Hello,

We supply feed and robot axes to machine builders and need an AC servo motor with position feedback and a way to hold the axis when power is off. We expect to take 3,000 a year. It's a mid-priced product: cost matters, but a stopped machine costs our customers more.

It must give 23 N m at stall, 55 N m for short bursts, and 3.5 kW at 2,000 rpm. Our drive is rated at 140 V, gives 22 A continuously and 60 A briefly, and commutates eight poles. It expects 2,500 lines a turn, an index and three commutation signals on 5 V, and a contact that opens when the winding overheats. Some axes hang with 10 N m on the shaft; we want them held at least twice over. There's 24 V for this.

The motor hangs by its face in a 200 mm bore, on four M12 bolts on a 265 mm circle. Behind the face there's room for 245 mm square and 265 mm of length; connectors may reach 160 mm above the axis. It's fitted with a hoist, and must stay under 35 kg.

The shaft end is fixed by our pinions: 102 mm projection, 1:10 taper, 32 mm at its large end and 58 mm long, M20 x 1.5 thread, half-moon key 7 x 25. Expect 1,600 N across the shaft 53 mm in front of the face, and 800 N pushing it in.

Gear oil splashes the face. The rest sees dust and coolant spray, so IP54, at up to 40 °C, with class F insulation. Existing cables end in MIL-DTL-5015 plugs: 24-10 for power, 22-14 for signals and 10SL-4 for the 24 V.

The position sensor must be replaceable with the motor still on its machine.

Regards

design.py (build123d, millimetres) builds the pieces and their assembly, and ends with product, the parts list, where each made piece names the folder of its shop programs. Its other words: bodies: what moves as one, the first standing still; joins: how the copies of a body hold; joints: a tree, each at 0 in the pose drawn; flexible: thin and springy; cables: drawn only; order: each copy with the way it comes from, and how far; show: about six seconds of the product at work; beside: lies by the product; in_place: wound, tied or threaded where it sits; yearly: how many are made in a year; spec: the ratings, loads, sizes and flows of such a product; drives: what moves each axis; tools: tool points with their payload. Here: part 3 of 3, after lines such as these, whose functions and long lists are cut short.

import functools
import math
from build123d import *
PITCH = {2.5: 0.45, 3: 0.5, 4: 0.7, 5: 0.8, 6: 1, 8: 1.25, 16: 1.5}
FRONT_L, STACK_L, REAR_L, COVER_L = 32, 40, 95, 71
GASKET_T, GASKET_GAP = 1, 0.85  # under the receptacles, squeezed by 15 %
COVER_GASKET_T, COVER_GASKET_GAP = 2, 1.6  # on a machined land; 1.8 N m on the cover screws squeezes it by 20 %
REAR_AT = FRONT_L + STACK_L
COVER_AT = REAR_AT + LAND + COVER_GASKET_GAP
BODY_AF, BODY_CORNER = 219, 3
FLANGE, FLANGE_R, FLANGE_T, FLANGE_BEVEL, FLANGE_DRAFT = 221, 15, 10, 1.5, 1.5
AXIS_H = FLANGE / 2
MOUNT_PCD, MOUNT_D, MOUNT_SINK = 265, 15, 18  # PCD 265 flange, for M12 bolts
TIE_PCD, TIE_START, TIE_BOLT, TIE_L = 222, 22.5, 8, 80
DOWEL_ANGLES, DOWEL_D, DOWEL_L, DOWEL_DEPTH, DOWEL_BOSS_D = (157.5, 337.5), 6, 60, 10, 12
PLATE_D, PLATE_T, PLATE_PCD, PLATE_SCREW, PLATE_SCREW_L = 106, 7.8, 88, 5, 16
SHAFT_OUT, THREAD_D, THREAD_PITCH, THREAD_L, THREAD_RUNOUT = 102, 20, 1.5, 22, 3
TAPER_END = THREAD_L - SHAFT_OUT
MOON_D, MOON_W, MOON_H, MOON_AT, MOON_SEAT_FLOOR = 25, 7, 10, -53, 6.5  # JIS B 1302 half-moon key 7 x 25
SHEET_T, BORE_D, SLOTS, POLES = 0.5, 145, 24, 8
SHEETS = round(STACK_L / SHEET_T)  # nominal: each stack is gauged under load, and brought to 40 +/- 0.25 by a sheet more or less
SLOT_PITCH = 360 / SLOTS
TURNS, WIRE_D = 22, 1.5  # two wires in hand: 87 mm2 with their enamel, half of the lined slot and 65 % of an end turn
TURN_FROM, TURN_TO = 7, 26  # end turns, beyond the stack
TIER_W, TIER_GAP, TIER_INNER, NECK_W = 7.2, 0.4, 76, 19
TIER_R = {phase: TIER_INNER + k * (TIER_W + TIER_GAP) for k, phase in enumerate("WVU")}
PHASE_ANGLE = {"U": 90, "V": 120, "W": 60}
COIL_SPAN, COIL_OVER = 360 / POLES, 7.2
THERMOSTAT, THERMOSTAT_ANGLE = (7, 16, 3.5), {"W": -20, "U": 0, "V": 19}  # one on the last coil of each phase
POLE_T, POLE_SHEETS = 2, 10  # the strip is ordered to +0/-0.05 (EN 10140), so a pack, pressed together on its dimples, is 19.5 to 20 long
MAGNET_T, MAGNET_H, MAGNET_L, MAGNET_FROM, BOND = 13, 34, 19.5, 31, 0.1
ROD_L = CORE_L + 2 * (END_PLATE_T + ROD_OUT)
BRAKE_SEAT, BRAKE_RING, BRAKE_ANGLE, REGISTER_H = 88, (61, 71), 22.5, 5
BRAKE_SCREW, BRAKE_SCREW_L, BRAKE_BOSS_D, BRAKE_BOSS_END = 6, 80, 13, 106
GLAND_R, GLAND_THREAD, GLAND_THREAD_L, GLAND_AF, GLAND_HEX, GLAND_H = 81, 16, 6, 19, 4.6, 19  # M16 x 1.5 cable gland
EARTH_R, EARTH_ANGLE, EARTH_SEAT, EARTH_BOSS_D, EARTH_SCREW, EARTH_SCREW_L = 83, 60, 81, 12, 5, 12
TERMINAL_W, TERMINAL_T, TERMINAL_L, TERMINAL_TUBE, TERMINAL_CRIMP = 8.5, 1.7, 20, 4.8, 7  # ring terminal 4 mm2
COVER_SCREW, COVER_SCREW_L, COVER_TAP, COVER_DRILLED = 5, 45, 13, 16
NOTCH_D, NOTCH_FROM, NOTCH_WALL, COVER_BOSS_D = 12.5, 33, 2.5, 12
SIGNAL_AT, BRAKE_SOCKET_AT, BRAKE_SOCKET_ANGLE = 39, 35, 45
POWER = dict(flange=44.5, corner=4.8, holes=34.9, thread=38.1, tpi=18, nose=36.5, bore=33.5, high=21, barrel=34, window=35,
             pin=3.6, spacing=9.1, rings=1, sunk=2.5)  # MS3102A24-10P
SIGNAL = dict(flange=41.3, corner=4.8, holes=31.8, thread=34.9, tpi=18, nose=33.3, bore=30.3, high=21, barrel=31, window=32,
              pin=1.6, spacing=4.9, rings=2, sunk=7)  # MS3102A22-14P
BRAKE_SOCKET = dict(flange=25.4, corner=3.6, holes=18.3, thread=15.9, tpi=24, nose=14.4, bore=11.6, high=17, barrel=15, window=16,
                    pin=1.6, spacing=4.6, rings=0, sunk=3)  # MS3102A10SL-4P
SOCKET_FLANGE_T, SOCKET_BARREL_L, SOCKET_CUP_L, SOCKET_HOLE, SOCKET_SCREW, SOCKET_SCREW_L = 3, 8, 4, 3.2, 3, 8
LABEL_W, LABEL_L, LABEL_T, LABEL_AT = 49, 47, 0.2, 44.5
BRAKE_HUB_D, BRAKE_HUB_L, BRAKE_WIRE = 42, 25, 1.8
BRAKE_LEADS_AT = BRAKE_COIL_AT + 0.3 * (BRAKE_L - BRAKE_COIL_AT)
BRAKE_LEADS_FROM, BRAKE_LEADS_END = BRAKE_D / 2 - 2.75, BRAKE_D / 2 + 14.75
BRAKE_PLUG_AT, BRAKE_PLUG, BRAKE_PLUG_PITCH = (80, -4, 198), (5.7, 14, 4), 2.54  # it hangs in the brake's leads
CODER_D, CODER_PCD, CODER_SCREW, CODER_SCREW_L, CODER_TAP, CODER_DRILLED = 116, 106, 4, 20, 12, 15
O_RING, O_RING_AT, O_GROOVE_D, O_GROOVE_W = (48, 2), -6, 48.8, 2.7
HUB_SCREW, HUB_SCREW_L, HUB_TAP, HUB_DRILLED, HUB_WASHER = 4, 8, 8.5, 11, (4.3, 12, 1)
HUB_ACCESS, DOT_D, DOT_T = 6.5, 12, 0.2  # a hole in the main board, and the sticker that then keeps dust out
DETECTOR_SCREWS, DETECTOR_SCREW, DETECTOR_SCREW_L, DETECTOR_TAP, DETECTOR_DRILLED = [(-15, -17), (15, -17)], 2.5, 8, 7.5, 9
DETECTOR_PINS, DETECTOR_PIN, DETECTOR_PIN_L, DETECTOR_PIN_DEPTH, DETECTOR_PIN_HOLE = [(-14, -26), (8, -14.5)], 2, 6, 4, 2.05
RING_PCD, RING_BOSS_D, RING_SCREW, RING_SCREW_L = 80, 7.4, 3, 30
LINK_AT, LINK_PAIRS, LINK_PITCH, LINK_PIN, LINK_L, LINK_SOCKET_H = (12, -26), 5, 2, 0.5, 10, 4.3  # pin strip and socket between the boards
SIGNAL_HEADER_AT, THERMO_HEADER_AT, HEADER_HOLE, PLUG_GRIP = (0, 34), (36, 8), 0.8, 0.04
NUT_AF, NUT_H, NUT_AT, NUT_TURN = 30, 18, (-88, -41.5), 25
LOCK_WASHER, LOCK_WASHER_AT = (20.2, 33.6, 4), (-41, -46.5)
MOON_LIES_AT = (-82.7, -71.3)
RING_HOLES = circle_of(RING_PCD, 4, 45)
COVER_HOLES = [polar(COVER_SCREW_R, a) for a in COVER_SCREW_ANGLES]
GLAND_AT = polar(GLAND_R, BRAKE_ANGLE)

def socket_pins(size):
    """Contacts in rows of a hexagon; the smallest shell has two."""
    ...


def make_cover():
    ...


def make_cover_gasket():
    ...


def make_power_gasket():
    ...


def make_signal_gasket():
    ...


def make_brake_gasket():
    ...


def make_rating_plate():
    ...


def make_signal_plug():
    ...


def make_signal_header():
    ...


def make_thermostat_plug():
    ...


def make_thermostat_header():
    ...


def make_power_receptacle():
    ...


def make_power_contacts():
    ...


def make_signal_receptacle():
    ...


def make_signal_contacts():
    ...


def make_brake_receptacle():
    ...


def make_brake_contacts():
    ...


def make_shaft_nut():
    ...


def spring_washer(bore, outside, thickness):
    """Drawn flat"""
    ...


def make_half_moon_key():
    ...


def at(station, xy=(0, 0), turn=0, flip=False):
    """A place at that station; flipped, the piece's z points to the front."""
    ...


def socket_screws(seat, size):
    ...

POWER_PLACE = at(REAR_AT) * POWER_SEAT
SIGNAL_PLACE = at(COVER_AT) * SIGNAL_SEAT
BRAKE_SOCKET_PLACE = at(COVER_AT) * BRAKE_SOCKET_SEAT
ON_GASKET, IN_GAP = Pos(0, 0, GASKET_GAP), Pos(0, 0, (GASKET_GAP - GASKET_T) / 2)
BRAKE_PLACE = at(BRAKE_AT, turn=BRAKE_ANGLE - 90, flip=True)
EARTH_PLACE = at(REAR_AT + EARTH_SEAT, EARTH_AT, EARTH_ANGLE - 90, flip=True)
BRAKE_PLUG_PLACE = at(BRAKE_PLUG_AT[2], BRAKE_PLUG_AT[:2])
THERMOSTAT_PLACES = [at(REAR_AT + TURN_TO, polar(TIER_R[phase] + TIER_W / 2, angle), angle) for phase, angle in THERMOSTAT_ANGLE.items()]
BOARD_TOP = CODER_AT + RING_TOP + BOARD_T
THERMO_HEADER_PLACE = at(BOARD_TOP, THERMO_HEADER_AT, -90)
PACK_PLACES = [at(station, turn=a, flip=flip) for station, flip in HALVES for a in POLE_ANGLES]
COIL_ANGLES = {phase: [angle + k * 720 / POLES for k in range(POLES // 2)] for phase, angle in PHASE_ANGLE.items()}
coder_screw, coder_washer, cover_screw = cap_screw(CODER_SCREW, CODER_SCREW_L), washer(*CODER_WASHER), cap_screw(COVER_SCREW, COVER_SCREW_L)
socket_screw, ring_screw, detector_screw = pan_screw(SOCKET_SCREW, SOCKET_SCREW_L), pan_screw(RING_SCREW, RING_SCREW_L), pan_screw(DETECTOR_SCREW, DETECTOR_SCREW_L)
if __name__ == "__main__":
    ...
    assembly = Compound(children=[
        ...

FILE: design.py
        *[at(BOARD_TOP, xy) * ring_screw for xy in RING_HOLES],  # Ring screw
        at(BOARD_TOP, SIGNAL_HEADER_AT) * make_signal_header(),  # Signal header-1
        at(BOARD_TOP, SIGNAL_HEADER_AT) * make_signal_plug(),  # Signal plug-1
        THERMO_HEADER_PLACE * make_thermostat_header(),  # Thermostat header-1
        THERMO_HEADER_PLACE * make_thermostat_plug(),  # Thermostat plug-1
        at(COVER_AT - (COVER_GASKET_GAP + COVER_GASKET_T) / 2) * make_cover_gasket(),  # Cover gasket-1
        at(COVER_AT) * make_cover(),  # Cover-1
        *[at(COVER_AT + NOTCH_FROM, xy) * cover_screw for xy in COVER_HOLES],  # Cover screw
        POWER_PLACE * IN_GAP * make_power_gasket(),  # Power gasket-1
        POWER_PLACE * ON_GASKET * make_power_receptacle(),  # Power receptacle-1
        POWER_PLACE * ON_GASKET * make_power_contacts(),  # Power contacts-1
        SIGNAL_PLACE * IN_GAP * make_signal_gasket(),  # Signal gasket-1
        SIGNAL_PLACE * ON_GASKET * make_signal_receptacle(),  # Signal receptacle-1
        SIGNAL_PLACE * ON_GASKET * make_signal_contacts(),  # Signal contacts-1
        BRAKE_SOCKET_PLACE * IN_GAP * make_brake_gasket(),  # Brake gasket-1
        BRAKE_SOCKET_PLACE * ON_GASKET * make_brake_receptacle(),  # Brake receptacle-1
        BRAKE_SOCKET_PLACE * ON_GASKET * make_brake_contacts(),  # Brake contacts-1
        *[place * socket_screw for place in socket_screws(POWER_PLACE, POWER)],  # Receptacle screw
        *[place * socket_screw for place in socket_screws(SIGNAL_PLACE, SIGNAL)],  # Receptacle screw
        *[place * socket_screw for place in socket_screws(BRAKE_SOCKET_PLACE, BRAKE_SOCKET)],  # Receptacle screw
        Pos(0, LABEL_AT + LABEL_L / 2, AXIS_H + BODY_AF / 2) * make_rating_plate(),  # Rating plate-1
        Pos(*NUT_AT) * Rot(0, 0, NUT_TURN) * make_shaft_nut(),  # Shaft nut-1
        Pos(*LOCK_WASHER_AT) * spring_washer(*LOCK_WASHER),  # Lock washer-1
        Pos(*MOON_LIES_AT) * make_half_moon_key(),  # Half-moon key-1
    ])


# ================================================================ product
FRONT, REAR, UP = [0, -1, 0], [0, 1, 0], [0, 0, 1]


def copies(name, count, first=1):
    return [f"{name}-{k}" for k in range(first, first + count)]


def put(names, way, travel):
    return {"put": [names] if isinstance(names, str) else names, "from": way, "travel": travel}


def point(place, x=0, y=0, z=0):
    return [round(v, 2) for v in (place * Pos(x, y, z)).position]


def heading(place, x, y, z):
    return [round(v, 3) for v in ((place * Pos(x, y, z)).position - place.position).normalized()]


def via(place, spot, way):
    return ["frame", point(place, *spot), heading(place, *way)]


def lead(diameter, colour, *way):
    return {"d": diameter, "finish": f"{colour} plastic", "through": list(way)}


def cup(place, pin, way=-1):
    """At a receptacle's solder cup; way 1 runs into it."""
    return via(place, (*pin, GASKET_GAP - SOCKET_BARREL_L - SOCKET_CUP_L), (0, 0, way))


def round_at(station, radius, angle, way):
    """A place about the shaft; its way is (outward, round, to the rear)."""
    return via(at(station, turn=angle), (radius, 0, 0), way)


def on_end_turn(phase, angle, beyond, way):
    return round_at(REAR_AT + beyond, TIER_R[phase] + TIER_W / 2, angle, way)


def slack(radius, out, back, start, far, end):
    """A hairpin of spare lead: round the shaft at the station `out` from the angle `start` to `far`, and back at the station `back` to `end`."""
    side, rise = math.copysign(1, far - start), back - out
    return [round_at(out, radius, start, (0, side, 0)), round_at(out, radius, far, (0, side, 0)),
            round_at(out + rise / 2, radius, far + side * math.degrees(abs(rise) / 2 / radius), (0, 0, rise)),
            round_at(back, radius, far, (0, -side, 0)), round_at(back, radius, end, (0, -side, 0))]


PHASE_COLOUR = {"U": "red", "V": "white", "W": "black"}
LINK_BEYOND, COIL_END = 13, COIL_SPAN / 2 + COIL_OVER - 0.3
POWER_CUPS, SIGNAL_CUPS, BRAKE_CUPS = socket_pins(POWER), socket_pins(SIGNAL), socket_pins(BRAKE_SOCKET)

# Two leads a phase, from the solder cups to the phase's first coil. Their slack lies round the brake, and lets the receptacle be lifted out for soldering.
# Each row: phase, pin, side, radius and station of the slack, angle at the coil.
PHASE_LEADS = [("U", 5, 1, 97, 133, 93), ("U", 6, 1, 92, 133, 87), ("V", 2, 1, 86, 141, 108), ("V", 0, 1, 81, 145, 104),
               ("W", 4, -1, 86, 138, 70), ("W", 1, -1, 79, 142, 76)]
phase_leads = [lead(3, PHASE_COLOUR[phase], cup(POWER_PLACE, POWER_CUPS[pin]), *slack(radius, out, out - 22, 90 + 27 * side, 90 + 48 * side, angle + 12 * side),
                    on_end_turn(phase, angle, TURN_TO, (0, 0, -1))) for phase, pin, side, radius, out, angle in PHASE_LEADS]
# The four coils of a phase lie in series, and the last ones meet in the star point; each link ends on a bundle and not on its one wire
coil_links = [lead(2.5, PHASE_COLOUR[phase], on_end_turn(phase, a + COIL_END, LINK_BEYOND, (0, 1, 0)), on_end_turn(phase, (a + b) / 2, LINK_BEYOND, (0, 1, 0)),
                   on_end_turn(phase, b - COIL_END, LINK_BEYOND, (0, 1, 0))) for phase, angles in COIL_ANGLES.items() for a, b in zip(angles, angles[1:])]
star_links = [lead(2.5, "black", on_end_turn(phase, COIL_ANGLES[phase][-1], TURN_TO, (0, 0, 1)),
                   on_end_turn("V", (COIL_ANGLES[phase][-1] + COIL_ANGLES["U"][-1] + side) / 2, TURN_TO + 14, (0, -side, 0)),
                   on_end_turn("U", COIL_ANGLES["U"][-1] + side, TURN_TO, (0, 0, -1))) for phase, side in (("V", 11), ("W", -11))]
earth_lead = lead(3.6, "green", cup(POWER_PLACE, POWER_CUPS[3]), round_at(129, 96, 68, (0, -1, -0.3)), round_at(126, 95, 46, (0, -1, 0)),
                  round_at(138, 91, 38, (-0.35, 0, 1)), via(EARTH_PLACE, (TERMINAL_L - TERMINAL_W / 2, 0, TERMINAL_TUBE / 2), (-1, 0, 0)))


def through_gland(x, y):
    return [via(at(REAR_AT + z, GLAND_AT, BRAKE_ANGLE), (x, y, 0), (0, 0, 1)) for z in (BRAKE_SEAT - 4, REAR_L + GLAND_H + 1)]


def in_brake_plug(side, y):
    return via(BRAKE_PLUG_PLACE, (side * BRAKE_PLUG_PITCH / 2, y, 0), (0, -1, 0))


brake_leads = [lead(BRAKE_WIRE, "red", via(BRAKE_PLACE, (-side * 0.55 * BRAKE_WIRE, -BRAKE_LEADS_END, BRAKE_LEADS_AT), (0, -1, 0)),
                    via(BRAKE_PLACE, (-side * 0.55 * BRAKE_WIRE, -BRAKE_LEADS_END - 7, BRAKE_LEADS_AT - 7), (0, 0, -1)), *through_gland(1.2, side * 1.1),
                    in_brake_plug(side, BRAKE_PLUG[1])) for side in (1, -1)]
# The cover's leads are long enough to lay it aside and pull their plugs.
brake_tails = [lead(BRAKE_WIRE, "red", in_brake_plug(side, -BRAKE_PLUG[1] / 2), *slack(78 + side, BRAKE_PLUG_AT[2], 222, -20, -32, 10),
                    round_at(222, 73 + side, 35, (-0.2, 1, 0)), round_at(212, 71, BRAKE_SOCKET_ANGLE + 2 * side, (0, 0, -1)),
                    cup(BRAKE_SOCKET_PLACE, pin, 1)) for side, pin in zip((1, -1), BRAKE_CUPS)]


def at_thermostat(k, end, way=1):
    return via(THERMOSTAT_PLACES[k], (0, end * THERMOSTAT[1] / 2, THERMOSTAT[2] / 2), (0, way, 0))


def to_thermostat_plug(side):
    return [*through_gland(-1.6, side * 0.9), via(THERMO_HEADER_PLACE, (-side - 8, 29, -2), (0.55, -0.55, 0.6)), via(THERMO_HEADER_PLACE, (-side, 11.5, 2.7), (0, -1, 0))]


# The three thermostats lie in series.
thermostat_leads = [lead(1.4, "blue", at_thermostat(0, -1, -1), round_at(105, 80, -31, (0, 0, 1)), round_at(111, 80, -24, (0, 1, 0.1)),
                         round_at(120, 80, 8, (0, 1, 0.6)), round_at(140, 79.5, 14, (0, 0.2, 1)), *to_thermostat_plug(-1)),
                    *[lead(1.4, "blue", at_thermostat(k, 1), at_thermostat(k + 1, -1)) for k in range(2)],
                    lead(1.4, "blue", at_thermostat(2, 1), round_at(107, 86, 30, (0, 0, 1)), round_at(140, 80, 29, (0, -0.2, 1)), *to_thermostat_plug(1))]
SIGNAL_WAYS = [(x, z) for z in (3.7, 1.7) for x in range(-8, 9, 2)]
signal_leads = [lead(1.1, "grey", via(at(BOARD_TOP, SIGNAL_HEADER_AT), (x, 11.5, z), (0, 1, 0)),
                     *slack(66 + 0.6 * x, BOARD_TOP + z, BOARD_TOP - 11 - z, 115, 155, 115), cup(SIGNAL_PLACE, pin, 1))
                for (x, z), pin in zip(SIGNAL_WAYS, sorted(SIGNAL_CUPS[9:10] + SIGNAL_CUPS[11:], reverse=True) + sorted(SIGNAL_CUPS[:9], reverse=True))]

LAMINATIONS, POLE_COPIES = copies("Stator lamination", SHEETS), copies("Pole lamination", len(PACK_PLACES) * POLE_SHEETS)
PACKS = [POLE_COPIES[k:k + POLE_SHEETS] for k in range(0, len(POLE_COPIES), POLE_SHEETS)]
COILS = {phase: copies(f"{phase} coil", POLES // 2) for phase in PHASE_ANGLE}
COIL_PLACES = [place for phase in COILS for place in zip(COILS[phase], COIL_ANGLES[phase])]
LINERS, WEDGES, MAGNETS, RODS = copies("Slot liner", SLOTS), copies("Slot wedge", SLOTS), copies("Magnet", len(PACKS)), copies("Rotor rod", POLES)
BRAKE_UNIT = "spring-applied brake 32 N m, 24 V, bore 25, 148 x 63.9, flange and dust band"  # ordered with a class F coil for the heat in the motor
COIL_WIRE = {"bought": f"enamelled copper winding wire 2 x {WIRE_D} mm, class F, {TURNS} turns", "material": "copper", "finish": "copper"}
GLASS_CLOTH = {"bought": "varnished glass cloth tape 19 x 0.3, class F", "material": "glass fabric", "finish": "white fabric", "grams": 5}
BLACK = "blackened steel"
LOCKED = {"Front housing-1": copies("Plate screw", 4), "Cover-1": copies("Receptacle screw", 8, 5), "Coder shaft-1": ["Hub screw-1"],
          "Rear housing-1": [*copies("Tie bolt", 4), *copies("Brake screw", 3), *copies("Coder screw", 4), *copies("Cover screw", 2), *copies("Receptacle screw", 4)],
          "Coder housing-1": [*copies("Ring screw", 4), *copies("Detector screw", 2)]}


def rotor_half(first):
    """Eight packs go onto the rods, inside a brass ring that holds them; the magnets come magnetised, and are pushed in from a guide with like faces toward each pack."""
    numbers = range(first, first + POLES)
    packs = [step for k in numbers for step in (
        {"group": f"pack {k + 1}", "steps": [{"put": [PACKS[k][0]]}, *[put(name, heading(PACK_PLACES[k], 0, 0, 1), 4) for name in PACKS[k][1:]]]},
        put(f"@pack {k + 1}", FRONT, ROD_L))]
    return [*packs, put([MAGNETS[k] for k in numbers], FRONT, ROD_L)]


def receptacle(name, kind, grams, pin_grams):
    return {f"{name} receptacle": {"bought": kind, "material": "aluminium", "finish": "#33321f paint", "grams": grams},
            f"{name} contacts": {"bought": kind, "material": "brass", "finish": "silver", "grams": pin_grams}}


def bearing(name, kind, inner_grams, outer_grams):
    return {f"{name} bearing {ring}": {"bought": kind, "material": "bearing steel", "finish": "bright steel", "grams": grams}
            for ring, grams in (("inner", inner_grams), ("outer", outer_grams))}


product = {
    "name": "AC servo motor 20F/2000",
    "yearly": 3000,
    "pieces": {
        "Front housing": {"folder": "front_housing", "material": "aluminium A356", "finish": "aluminium"},
        "Rear housing": {"folder": "rear_housing", "material": "aluminium A356", "finish": "black paint"},
        "Bearing sleeve": {"folder": "bearing_sleeve", "material": "steel C45", "finish": "bright steel"},
        "Cover": {"folder": "cover", "material": "aluminium A380", "finish": "#d0101a paint"},
        "Bearing plate": {"folder": "bearing_plate", "material": "steel C45", "finish": BLACK},
        "Shaft": {"folder": "shaft", "material": "steel C45", "finish": "bright steel"},
        "Stator lamination": {"folder": "stator_lamination", "material": "electrical steel M400-50A", "finish": "black paint"},  # only the stack's outside is painted
        "Slot liner": {"folder": "slot_liner", "material": "PET", "finish": "white plastic"},
        "Slot wedge": {"folder": "slot_wedge", "material": "PET", "finish": "white plastic"},
        "Pole lamination": {"folder": "pole_lamination", "material": "steel DC01", "finish": "steel"},
        "End plate": {"folder": "end_plate", "material": "stainless steel 304", "finish": "stainless steel"},
        "Middle disc": {"folder": "middle_disc", "material": "stainless steel 304", "finish": "stainless steel"},
        "Rotor rod": {"folder": "rotor_rod", "material": "cold-heading steel C10C", "finish": "bright steel"},
        "Hub spacer": {"folder": "hub_spacer", "material": "free-cutting steel 11SMnPb30", "finish": "steel"},
        "Oldham slider": {"folder": "oldham_slider", "material": "PPS-GF40", "finish": "brown plastic"},
        "Coder housing": {"folder": "coder_housing", "material": "aluminium 6061-T6", "finish": "aluminium"},
        "Coder shaft": {"folder": "coder_shaft", "material": "stainless steel 303", "finish": "stainless steel"},
        "Coder spacer": {"folder": "coder_spacer", "material": "stainless steel 303", "finish": "stainless steel"},
        "Disc hub": {"folder": "disc_hub", "material": "stainless steel 430", "finish": "stainless steel"},  # it grows with heat hardly more than the glass
        "Dust ring": {"folder": "dust_ring", "material": "PBT-GF30", "finish": "black plastic"},
        "Detector board": {"folder": "detector_board", "material": "FR4", "finish": "green"},
        "Main board": {"folder": "main_board", "material": "FR4", "finish": "green"},
        "Cover gasket": {"folder": "cover_gasket", "material": "rubber NBR", "finish": "black rubber"},
        "Power gasket": {"folder": "power_gasket", "material": "rubber NBR", "finish": "#e6d8b8 rubber"},
        "Signal gasket": {"folder": "signal_gasket", "material": "rubber NBR", "finish": "black rubber"},
        "Brake gasket": {"folder": "brake_gasket", "material": "rubber NBR", "finish": "#e6d8b8 rubber"},
        "Rating plate": {"folder": "rating_plate", "material": "PET", "finish": "#f5dc0a plastic"},
        "U coil": {**COIL_WIRE, "grams": 200},
        "V coil": {**COIL_WIRE, "grams": 192},
        "W coil": {**COIL_WIRE, "grams": 183},
        "Outer separator": GLASS_CLOTH,
        "Inner separator": GLASS_CLOTH,
        "Outer band": GLASS_CLOTH,
        "Inner band": GLASS_CLOTH,
        "End cloth": {**GLASS_CLOTH, "bought": "varnished glass cloth 0.3, class F, cut to a ring"},
        "Thermostat": {"bought": "bimetal winding thermostat, 140 C, opens when hot, 24 V 1 A, in a 2 kV insulating sleeve", "material": "steel", "finish": "nickel", "grams": 1.5},
        "Magnet": {"bought": f"sintered NdFeB block magnet N38SH {MAGNET_H} x {MAGNET_T} x {MAGNET_L}, 1.23 T, 150 C, coated, supplied magnetised across {MAGNET_T}",
                   "material": "NdFeB", "finish": "dark grey", "grams": 64},
        "Stack pin": {"bought": f"slotted spring pin ISO 8752 {DOWEL_D} x {DOWEL_L}, heavy duty", "material": "spring steel", "finish": "bright steel", "grams": 7.9},
        # all bearings are greased and sealed on both sides, and are ordered with C3 clearance for their tight, warm inner rings
        **bearing("Front", "deep groove ball bearing 6207-2RS C3, 35 x 72 x 17", 85, 205),
        **bearing("Rear", "BEARING 6205", 40, 90),
        **bearing("Coder", "BEARING 6900", 3, 7),
        "Shaft seal": {"bought": "rotary shaft seal 35 x 52 x 7, type A, nbr", "material": "rubber", "finish": "black rubber", "grams": 17.9},
        "Front circlip": {"bought": "shaft circlip DIN 471 35 x 1.5, groove 33 x 1.6", "material": "spring steel", "finish": BLACK, "grams": 4.1, "flexible": True},
        "Rear circlip": {"bought": "shaft circlip DIN 471 25 x 1.2, groove 23.9 x 1.3", "material": "spring steel", "finish": BLACK, "grams": 1.8, "flexible": True},
        "Rear wave washer": {"bought": "wave spring washer for bearing 6205, 51.6 x 43.5 x 0.6, 100 N", "material": "spring steel", "finish": "bright steel", "grams": 2.9, "flexible": True},
        "Coder wave washer": {"bought": "wave spring washer for bearing 6900, 21.6 x 17.8 x 0.3, 30 N", "material": "spring steel", "finish": "bright steel", "grams": 0.3, "flexible": True},
        "Brake body": {"bought": BRAKE_UNIT, "material": "mild steel S235", "finish": "zinc steel", "grams": 3971},
        "Brake armature": {"bought": BRAKE_UNIT, "material": "mild steel S235", "finish": "nitrided grey steel", "grams": 957},
        "Brake disc": {"bought": BRAKE_UNIT, "material": "steel hub, aluminium disc with linings", "finish": "black linings", "grams": 415},
        "Brake leads": {"bought": BRAKE_UNIT, "material": "copper wire in silicone", "finish": "red silicone", "grams": 0.4},
        "Brake band": {"bought": BRAKE_UNIT, "material": "silicone", "finish": "black rubber", "grams": 20},
        "Brake key": {"bought": "parallel key DIN6885 A 8 x 7 x 20, steel C45", "material": "steel C45", "finish": "bright steel", "grams": 8},
        "Core key": {"bought": "parallel key DIN6885 A 14 x 9 x 63, steel C45", "material": "steel C45", "finish": "bright steel", "grams": 59},
        "Lead gland": {"bought": "brass cable gland M16 x 1.5, IP68, bore 11", "material": "brass", "finish": "nickel", "grams": 25,
                       "threads": [{"male": True, "d": GLAND_THREAD, "pitch": PITCH[GLAND_THREAD], "from": [0, 0, 0], "to": [0, 0, -GLAND_THREAD_L]}]},
        "Gland seal": {"bought": "slit sealing insert for an M16 gland, four leads", "material": "silicone", "finish": "black rubber", "grams": 0.8},
        "Earth terminal": {"bought": "bare ring terminal 4 mm2, M5", "material": "copper, tinned", "finish": "tin", "grams": 1.5},
        "Earth washer": {"bought": "spring lock washer M5, DIN 127 B, 5.1 x 9.2 x 1.2", "material": "zinc steel", "finish": "zinc steel", "grams": 0.4},
        "Brake socket": {"bought": "wire-to-wire socket, 2 ways, 2.54 pitch, 3 A, 125 C, keyed", "material": "PA6-GF30", "finish": "black plastic", "grams": 0.6},
        "Brake plug": {"bought": "wire-to-wire plug, 2 ways, 2.54 pitch, 3 A, 125 C, keyed", "material": "PA6-GF30", "finish": "black plastic", "grams": 0.4},
        "Coder O-ring": {"bought": f"ORING {O_RING[0]}x{O_RING[1]}", "material": "rubber NBR", "finish": "black rubber"},
        # the pulse coder runs at about 100 C at the rated torque, and all its parts are rated for 120 C or more
        "Code disc": {"bought": "chrome-on-glass code disc for iC-PT3325, 33.2 x 18 x 1: 2500 lines, index, and U, V, W for 8 poles", "material": "glass", "finish": "clear", "grams": 1.5},
        "Sensor": {"bought": "phased-array optical encoder chip iC-PT3325, optoQFN32 5 x 5, 5 V, 400 kHz, 120 C", "material": "epoxy", "finish": "black plastic", "grams": 0.1},
        "Emitter": {"bought": "infrared point-source LED 850 nm, TO-46 with collimating lens, 50 mA, 125 C", "material": "steel", "finish": "nickel", "grams": 0.3},
        "Detector pin": {"bought": f"half-length grooved pin DIN 1474 {DETECTOR_PIN} x {DETECTOR_PIN_L}", "material": "stainless steel", "finish": "stainless steel", "grams": 0.15},
        "Sealing dot": {"bought": f"self-adhesive polyimide dot {DOT_D}", "material": "polyimide", "finish": "brown plastic", "grams": 0.03},
        "Board link": {"bought": f"pin strip 2 x 5, 2 mm pitch, surface mount, {LINK_L} high, 125 C", "material": "brass", "finish": "black plastic", "grams": 0.4},
        "Link socket": {"bought": "socket strip 2 x 5, 2 mm pitch, 125 C", "material": "PA6-GF30", "finish": "black plastic", "grams": 0.3},
        "Signal header": {"bought": "shrouded header 2 x 9, 2 mm pitch, side entry, 125 C, keyed", "material": "PA6-GF30", "finish": "white plastic", "grams": 1},
        "Signal plug": {"bought": "crimp plug 2 x 9, 2 mm pitch, 125 C, keyed", "material": "PA6-GF30", "finish": "white plastic", "grams": 1},
        "Thermostat header": {"bought": "shrouded header, 2 ways, 2 mm pitch, side entry, 125 C, keyed", "material": "PA6-GF30", "finish": "white plastic", "grams": 0.3},
        "Thermostat plug": {"bought": "crimp plug, 2 ways, 2 mm pitch, 125 C, keyed", "material": "PA6-GF30", "finish": "white plastic", "grams": 0.2},
        **receptacle("Power", "circular connector MS3102A24-10P, 7 pins, 500 V 46 A", 45, 19),
        **receptacle("Signal", "circular connector MS3102A22-14P, 19 pins, 500 V 13 A", 38, 10),
        **receptacle("Brake", "circular connector MS3102A10SL-4P, 2 pins, 500 V 13 A", 11, 1),
        "Tie bolt": {"bought": f"ISO4762 M{TIE_BOLT}x{TIE_L}", "finish": BLACK},
        "Plate screw": {"bought": f"ISO4762 M{PLATE_SCREW}x{PLATE_SCREW_L}", "finish": BLACK},
        "Brake screw": {"bought": f"ISO4762 M{BRAKE_SCREW}x{BRAKE_SCREW_L}", "finish": BLACK},
        "Coder screw": {"bought": f"ISO4762 M{CODER_SCREW}x{CODER_SCREW_L}", "finish": BLACK},
        "Cover screw": {"bought": f"ISO4762 M{COVER_SCREW}x{COVER_SCREW_L}", "finish": BLACK},
        "Hub screw": {"bought": f"ISO7045 M{HUB_SCREW}x{HUB_SCREW_L}"},
        "Hub washer": {"bought": "large or penny washer ISO7093 M4, 12 x 1, zinc steel", "material": "mild steel", "finish": "zinc steel", "grams": 0.8},
        "Coder washer": {"bought": f"ISO7089 M{CODER_SCREW}"},
        "Earth screw": {"bought": f"ISO7045 M{EARTH_SCREW}x{EARTH_SCREW_L}"},
        "Ring screw": {"bought": f"ISO7045 M{RING_SCREW}x{RING_SCREW_L}"},
        "Detector screw": {"bought": f"ISO7045 M{DETECTOR_SCREW}x{DETECTOR_SCREW_L}"},
        "Board washer": {"bought": f"NYLON M{DETECTOR_SCREW}"},
        "Receptacle screw": {"bought": f"ISO7045 M{SOCKET_SCREW}x{SOCKET_SCREW_L}", "finish": BLACK},
        "Shaft nut": {"bought": f"ISO4032 M{THREAD_D}x{THREAD_PITCH}", "finish": "zinc steel"},
        "Lock washer": {"bought": "spring lock washer M20, DIN 127 B, 20.2 x 33.6 x 4", "material": "zinc steel", "finish": "zinc steel", "grams": 15.6},
        "Half-moon key": {"bought": "Woodruff key JIS B 1302 7 x 25", "material": "steel C45", "finish": "steel", "grams": 10},
    },
    "bodies": {
        "frame": ["Front housing-1"],
        "rotor": ["Shaft-1", "Core key-1", "End plate-1", "End plate-2", "Middle disc-1", *POLE_COPIES, *MAGNETS, *RODS, "Front bearing inner-1", "Front circlip-1",
                  "Brake key-1", "Brake disc-1", "Hub spacer-1", "Rear bearing inner-1", "Rear circlip-1", "Oldham slider-1", "Coder shaft-1",
                  "Coder bearing inner-1", "Coder bearing inner-2", "Coder spacer-1", "Disc hub-1", "Code disc-1", "Hub washer-1", "Hub screw-1"],
    },
    "joins": [
        # the stator is varnished as one, and the rotor core is soaked in resin; each piece names only one or two of those that it sticks to
        *[[a, b, "glue"] for a, b in zip(LAMINATIONS, LAMINATIONS[1:])],
        *[[name, LAMINATIONS[0], "glue"] for name in LINERS],
        *[[WEDGES[int(a % 360 // SLOT_PITCH)], name, "glue"] for name, middle in COIL_PLACES for a in (middle - COIL_SPAN / 2, middle + COIL_SPAN / 2)],
        *[[LINERS[int(a % 360 // SLOT_PITCH)], name, "glue"] for name, middle in COIL_PLACES for a in (middle - COIL_SPAN / 2, middle + COIL_SPAN / 2)],
        *[[f"{ring} separator-{k}", "V coil-1", "glue"] for ring in ("Outer", "Inner") for k in (1, 2)],
        *[[f"{ring} band-{k}", f"{phase} coil-1", "glue"] for ring, phase in (("Outer", "U"), ("Inner", "W")) for k in (1, 2)],
        ["End cloth-1", "V coil-1", "glue"],
        *[[f"Thermostat-{k}", COILS[phase][-1], "glue"] for k, phase in enumerate(THERMOSTAT_ANGLE, 1)],
        *[[a, b, "press"] for pack in PACKS for a, b in zip(pack, pack[1:])],
        *[[name, magnet, "glue"] for pack, magnet in zip(PACKS, MAGNETS) for name in pack],
        *[[name, plate, "press"] for name in RODS for plate in copies("End plate", 2)],
        *[[name, "Shaft-1", "press"] for name in ("End plate-1", "Middle disc-1", "End plate-2", "Front bearing inner-1", "Rear bearing inner-1")],
        *[[pin, name, "press"] for pin in copies("Stack pin", 2) for name in ("Front housing-1", *LAMINATIONS, "Rear housing-1")],
        ["Front bearing outer-1", "Front housing-1", "press"],  # a K6 seat; the plate clamps it as well
        ["Shaft seal-1", "Bearing plate-1", "press"],  # its rubber skin is 0.3 larger than the seat, and is drawn as squeezed
        ["Bearing sleeve-1", "Rear housing-1", "press"],
        ["Gland seal-1", "Lead gland-1", "press"],
        *[[name, "Coder housing-1", "press"] for name in copies("Detector pin", 2)],
        ["Coder bearing outer-2", "Coder housing-1", "glue"],
        *[[name, "Coder shaft-1", "press"] for name in copies("Coder bearing inner", 2)],
        ["Code disc-1", "Disc hub-1", "glue"],
        ["Sealing dot-1", "Main board-1", "glue"],
        *[[name, "Detector board-1", "solder"] for name in ("Sensor-1", "Board link-1")],
        *[[name, "Main board-1", "solder"] for name in ("Link socket-1", "Emitter-1", "Signal header-1", "Thermostat header-1")],
        # the plugs are held by their contacts and small catches, and come out by hand
        ["Signal plug-1", "Signal header-1", "press"],
        ["Thermostat plug-1", "Thermostat header-1", "press"],
        ["Brake plug-1", "Brake socket-1", "press"],
        ["Board link-1", "Link socket-1", "press"],
        # sealant in the housing joints, which are drawn without it
        ["Front housing-1", LAMINATIONS[0], "glue"],
        ["Rear housing-1", LAMINATIONS[-1], "glue"],
        ["Bearing plate-1", "Front housing-1", "glue"],
        ["Rating plate-1", LAMINATIONS[SHEETS // 2], "glue"],  # it sticks on the paint of the stack and the rear housing
        # every screw but the earth screw, which has its spring washer, takes a thread-locker that its key can undo
        *[[screw, name, "glue"] for name, screws in LOCKED.items() for screw in screws],
    ],
    "joints": [{"name": "shaft", "type": "hinge", "on": "frame", "moves": "rotor", "at": [0, 0, AXIS_H], "axis": FRONT}],
    # With 88 turns a phase and the magnets at 100 C: 23 N m at 21.8 A with 4 % of ripple, 55 N m at 58 A, and 132 V at 2000 rpm before inductance.
    # The rating holds at stall, where the copper loses 240 W, and falls to 17 N m (3.5 kW) at 2000 rpm.
    "drives": [{"joint": "shaft", "by": ["W coil-1", "Magnet-1"], "rated": 23, "peak": 55, "speed": 2000 * 6, "brake": True}],
    "tools": [{"on": "Shaft-1", "at": [0, MOON_AT, AXIS_H], "payload_kg": 0}],  # a motor has no payload: the loads on its shaft are in "spec"
    # Supply rails, all from the drive in its cabinet, which holds their fuses and the brake's varistor; its stop button cuts the phases and the brake supply.
    # All leads are insulated for class F, and their slack is laced together with tape that isn't drawn
    #   motor, three phases, 140 V, 21.8 A and 58 A peak: power receptacle, two 2 mm2 leads a phase, coils in series, star point
    #   earth, 4 mm2: middle pin of the power receptacle, ring terminal, earth screw on a bare boss of the rear housing;
    #     from there the stack pins lead to the stack and the front housing, and their own screws to the power receptacle and the cover
    #   brake, 24 V, 1.7 A: brake receptacle, brake plug and socket, two leads through the gland, brake coil
    #   pulse coder, 5 V, 0.2 A: signal receptacle, signal plug, main board, pin strip, detector board; the sensor regulates the emitter's current;
    #     A, B (83 kHz at 2000 rpm), Z and the commutation signals U, V, W return the same way, through line drivers, each with its complement
    #   thermostats, dry contacts in series: two leads through the gland, thermostat plug, main board, signal receptacle; the drive trips when one opens
    "cables": [*phase_leads, *coil_links, *star_links, earth_lead, *brake_leads, *brake_tails, *thermostat_leads, *signal_leads],
    "order": [
        {"put": ["Front housing-1"]},
        put(["Front bearing outer-1", "Front bearing inner-1"], FRONT, 35),
        {"group": "rotor", "steps": [
            {"put": ["Shaft-1"]},
            put("Core key-1", UP, 12),
            {"group": "core", "steps": [
                {"put": ["End plate-2"]},
                put(RODS, FRONT, 15),
                *rotor_half(POLES),
                put("Middle disc-1", FRONT, ROD_L),
                *rotor_half(0),
                put("End plate-1", FRONT, 15),
            ]},
            put("@core", FRONT, 195),  # the magnets bear 80 C outside the stator: the core is cured at that, pressed on warm over an oiled seat, and balanced
            put("Brake key-1", UP, 10),
        ]},
        put("@rotor", REAR, 140),
        put("Front circlip-1", FRONT, 110),
        {"group": "plate", "steps": [{"put": ["Bearing plate-1"]}, put("Shaft seal-1", FRONT, 12)]},
        put("@plate", FRONT, 110),
        put(copies("Plate screw", 4), FRONT, 25),
        {"group": "stator", "steps": [
            {"put": [LAMINATIONS[0]]},
            *[put(name, REAR, 10) for name in LAMINATIONS[1:]],
            put(copies("Stack pin", 2), REAR, DOWEL_L),
            put(LINERS, REAR, 50),
            # the coils are wound on formers and drawn in through the slots' mouths, with their wedges behind them, and the tape is laid in between the phases
            put(WEDGES, REAR, 50),
            *[{"put": names, "in_place": "wound"} for names in (COILS["U"], copies("Outer separator", 2), COILS["V"], copies("Inner separator", 2), COILS["W"],
                                                                copies("Outer band", 2) + copies("Inner band", 2))],
            put("End cloth-1", FRONT, 10),
            put(copies("Thermostat", 3), REAR, 10),  # then all leads are joined on, laced into their loops, and varnished with the winding
        ]},
        put("@stator", REAR, 185),  # on two guide rods through the tie bolts' holes, with the shaft held between centres against the magnets' pull
        {"group": "rear", "steps": [
            {"put": ["Rear housing-1"]},
            put("Bearing sleeve-1", REAR, 35),
            put("Lead gland-1", REAR, 35),
            put("Earth terminal-1", FRONT, 90),
            put("Earth washer-1", FRONT, 90),
            put("Earth screw-1", FRONT, 100),
            # the brake's hub goes onto its key first, and the disc slides onto the hub's splines with this group
            put(["Brake body-1", "Brake armature-1", "Brake disc-1", "Brake leads-1", "Brake band-1"], FRONT, 95),
            put(copies("Brake screw", 3), FRONT, 110),
        ]},
        put("@rear", REAR, 120),  # on the same guide rods; cords draw the power leads up through the window, and the thermostats' plug through the gland
        put(copies("Tie bolt", 4), FRONT, 100),
        put("Gland seal-1", REAR, 15),

        put("Hub spacer-1", REAR, 45),
        put(["Rear bearing outer-1", "Rear bearing inner-1"], REAR, 40),
        put("Rear circlip-1", REAR, 25),
        put("Rear wave washer-1", REAR, 25),
        put("Oldham slider-1", REAR, 20),
        {"group": "coder", "steps": [
            {"put": ["Coder housing-1"]},
            put("Coder wave washer-1", FRONT, 25),
            # each bearing is pressed by its inner ring, up to collar or spacer, with the shaft's head on an anvil
            {"group": "spindle", "steps": [{"put": ["Coder shaft-1"]}, put(["Coder bearing outer-1", "Coder bearing inner-1"], REAR, 25)]},
            put("@spindle", FRONT, 40),
            put("Coder spacer-1", REAR, 20),
            put(["Coder bearing outer-2", "Coder bearing inner-2"], REAR, 20),
            put(copies("Detector pin", 2), REAR, 10),
            put(copies("Board washer", 2), REAR, 15),
            put("Coder O-ring-1", FRONT, 15),
            {"group": "detector", "steps": [{"put": ["Detector board-1"]}, put(["Sensor-1", "Board link-1"], REAR, 5)]},
            put("@detector", REAR, 15),
            put(copies("Detector screw", 2), REAR, 15),
            # the disc is centred on its hub under a microscope, with its index over the middle of the flat, and its chrome toward the sensor
            {"group": "disc", "steps": [{"put": ["Disc hub-1"]}, put("Code disc-1", REAR, 8)]},
            put("@disc", REAR, 25),
            put("Hub washer-1", REAR, 15),
            put("Hub screw-1", REAR, 20),
            put("Dust ring-1", REAR, 25),
            {"group": "board", "steps": [{"put": ["Main board-1"]}, put(["Emitter-1", "Link socket-1"], FRONT, 8), put(["Signal header-1", "Thermostat header-1"], REAR, 8)]},
            put("@board", REAR, 15),
            put(copies("Ring screw", 4), REAR, 30),
        ]},
        put("@coder", REAR, 20),
        put(copies("Coder washer", 4), REAR, 25),
        put(copies("Coder screw", 4), REAR, 45),  # tightened once the coder is in line, while direct current holds the rotor on a pole; the post is then scribed at the coder's mark
        put("Sealing dot-1", REAR, 10),
        put("Brake socket-1", REAR, 40),
        put("Brake plug-1", [0, 0, -1], 10),
        put("Thermostat plug-1", heading(THERMO_HEADER_PLACE, 0, 1, 0), 10),
        put("Signal plug-1", UP, 10),
        put("Cover gasket-1", REAR, 70),
        {"group": "cover", "steps": [
            {"put": ["Cover-1"]},
            *[step for name, place, first in (("Signal", SIGNAL_PLACE, 5), ("Brake", BRAKE_SOCKET_PLACE, 9)) for out in [heading(place, 0, 0, 1)] for step in (
                put(f"{name} gasket-1", out, 10),
                put([f"{name} receptacle-1", f"{name} contacts-1"], out, 20),
                put(copies("Receptacle screw", 4, first), out, 30))],
        ]},
        put("@cover", REAR, 75),
        put(copies("Cover screw", 2), REAR, 90),
        put("Power gasket-1", UP, 10),
        put(["Power receptacle-1", "Power contacts-1"], UP, 20),
        put(copies("Receptacle screw", 4), UP, 30),
        put("Rating plate-1", UP, 10),
        put(["Shaft nut-1", "Lock washer-1", "Half-moon key-1"], UP, 20),
    ],
    "show": [{"move": {"shaft": 180}, "seconds": 1.2}, {"move": {"shaft": 90}, "seconds": 0.8},
             {"move": {"shaft": 1170}, "seconds": 2.5}, {"move": {"shaft": 0}, "seconds": 2}],
    "beside": ["Shaft nut-1", "Lock washer-1", "Half-moon key-1"],
    "spec": {
        "grams": 31000,
        "size": [FLANGE, None, None],
        "volts": 140,
        "watts": 3500,
        "ip": 54,
        "mates": [["Front housing-1", f"PCD {MOUNT_PCD}"], ["Shaft-1", f"M{THREAD_D}x{THREAD_PITCH}"]],
        # with the flange bolted to its machine
        "loads": [{"on": "Shaft-1", "newtons": 1600, "way": [0, 0, -1], "at": [0, MOON_AT, AXIS_H]},
                  {"on": "Shaft-1", "newtons": 800, "way": REAR, "at": [0, TAPER_END, AXIS_H]},
                  {"joint": "shaft", "newton_metres": 55}],
    },
}
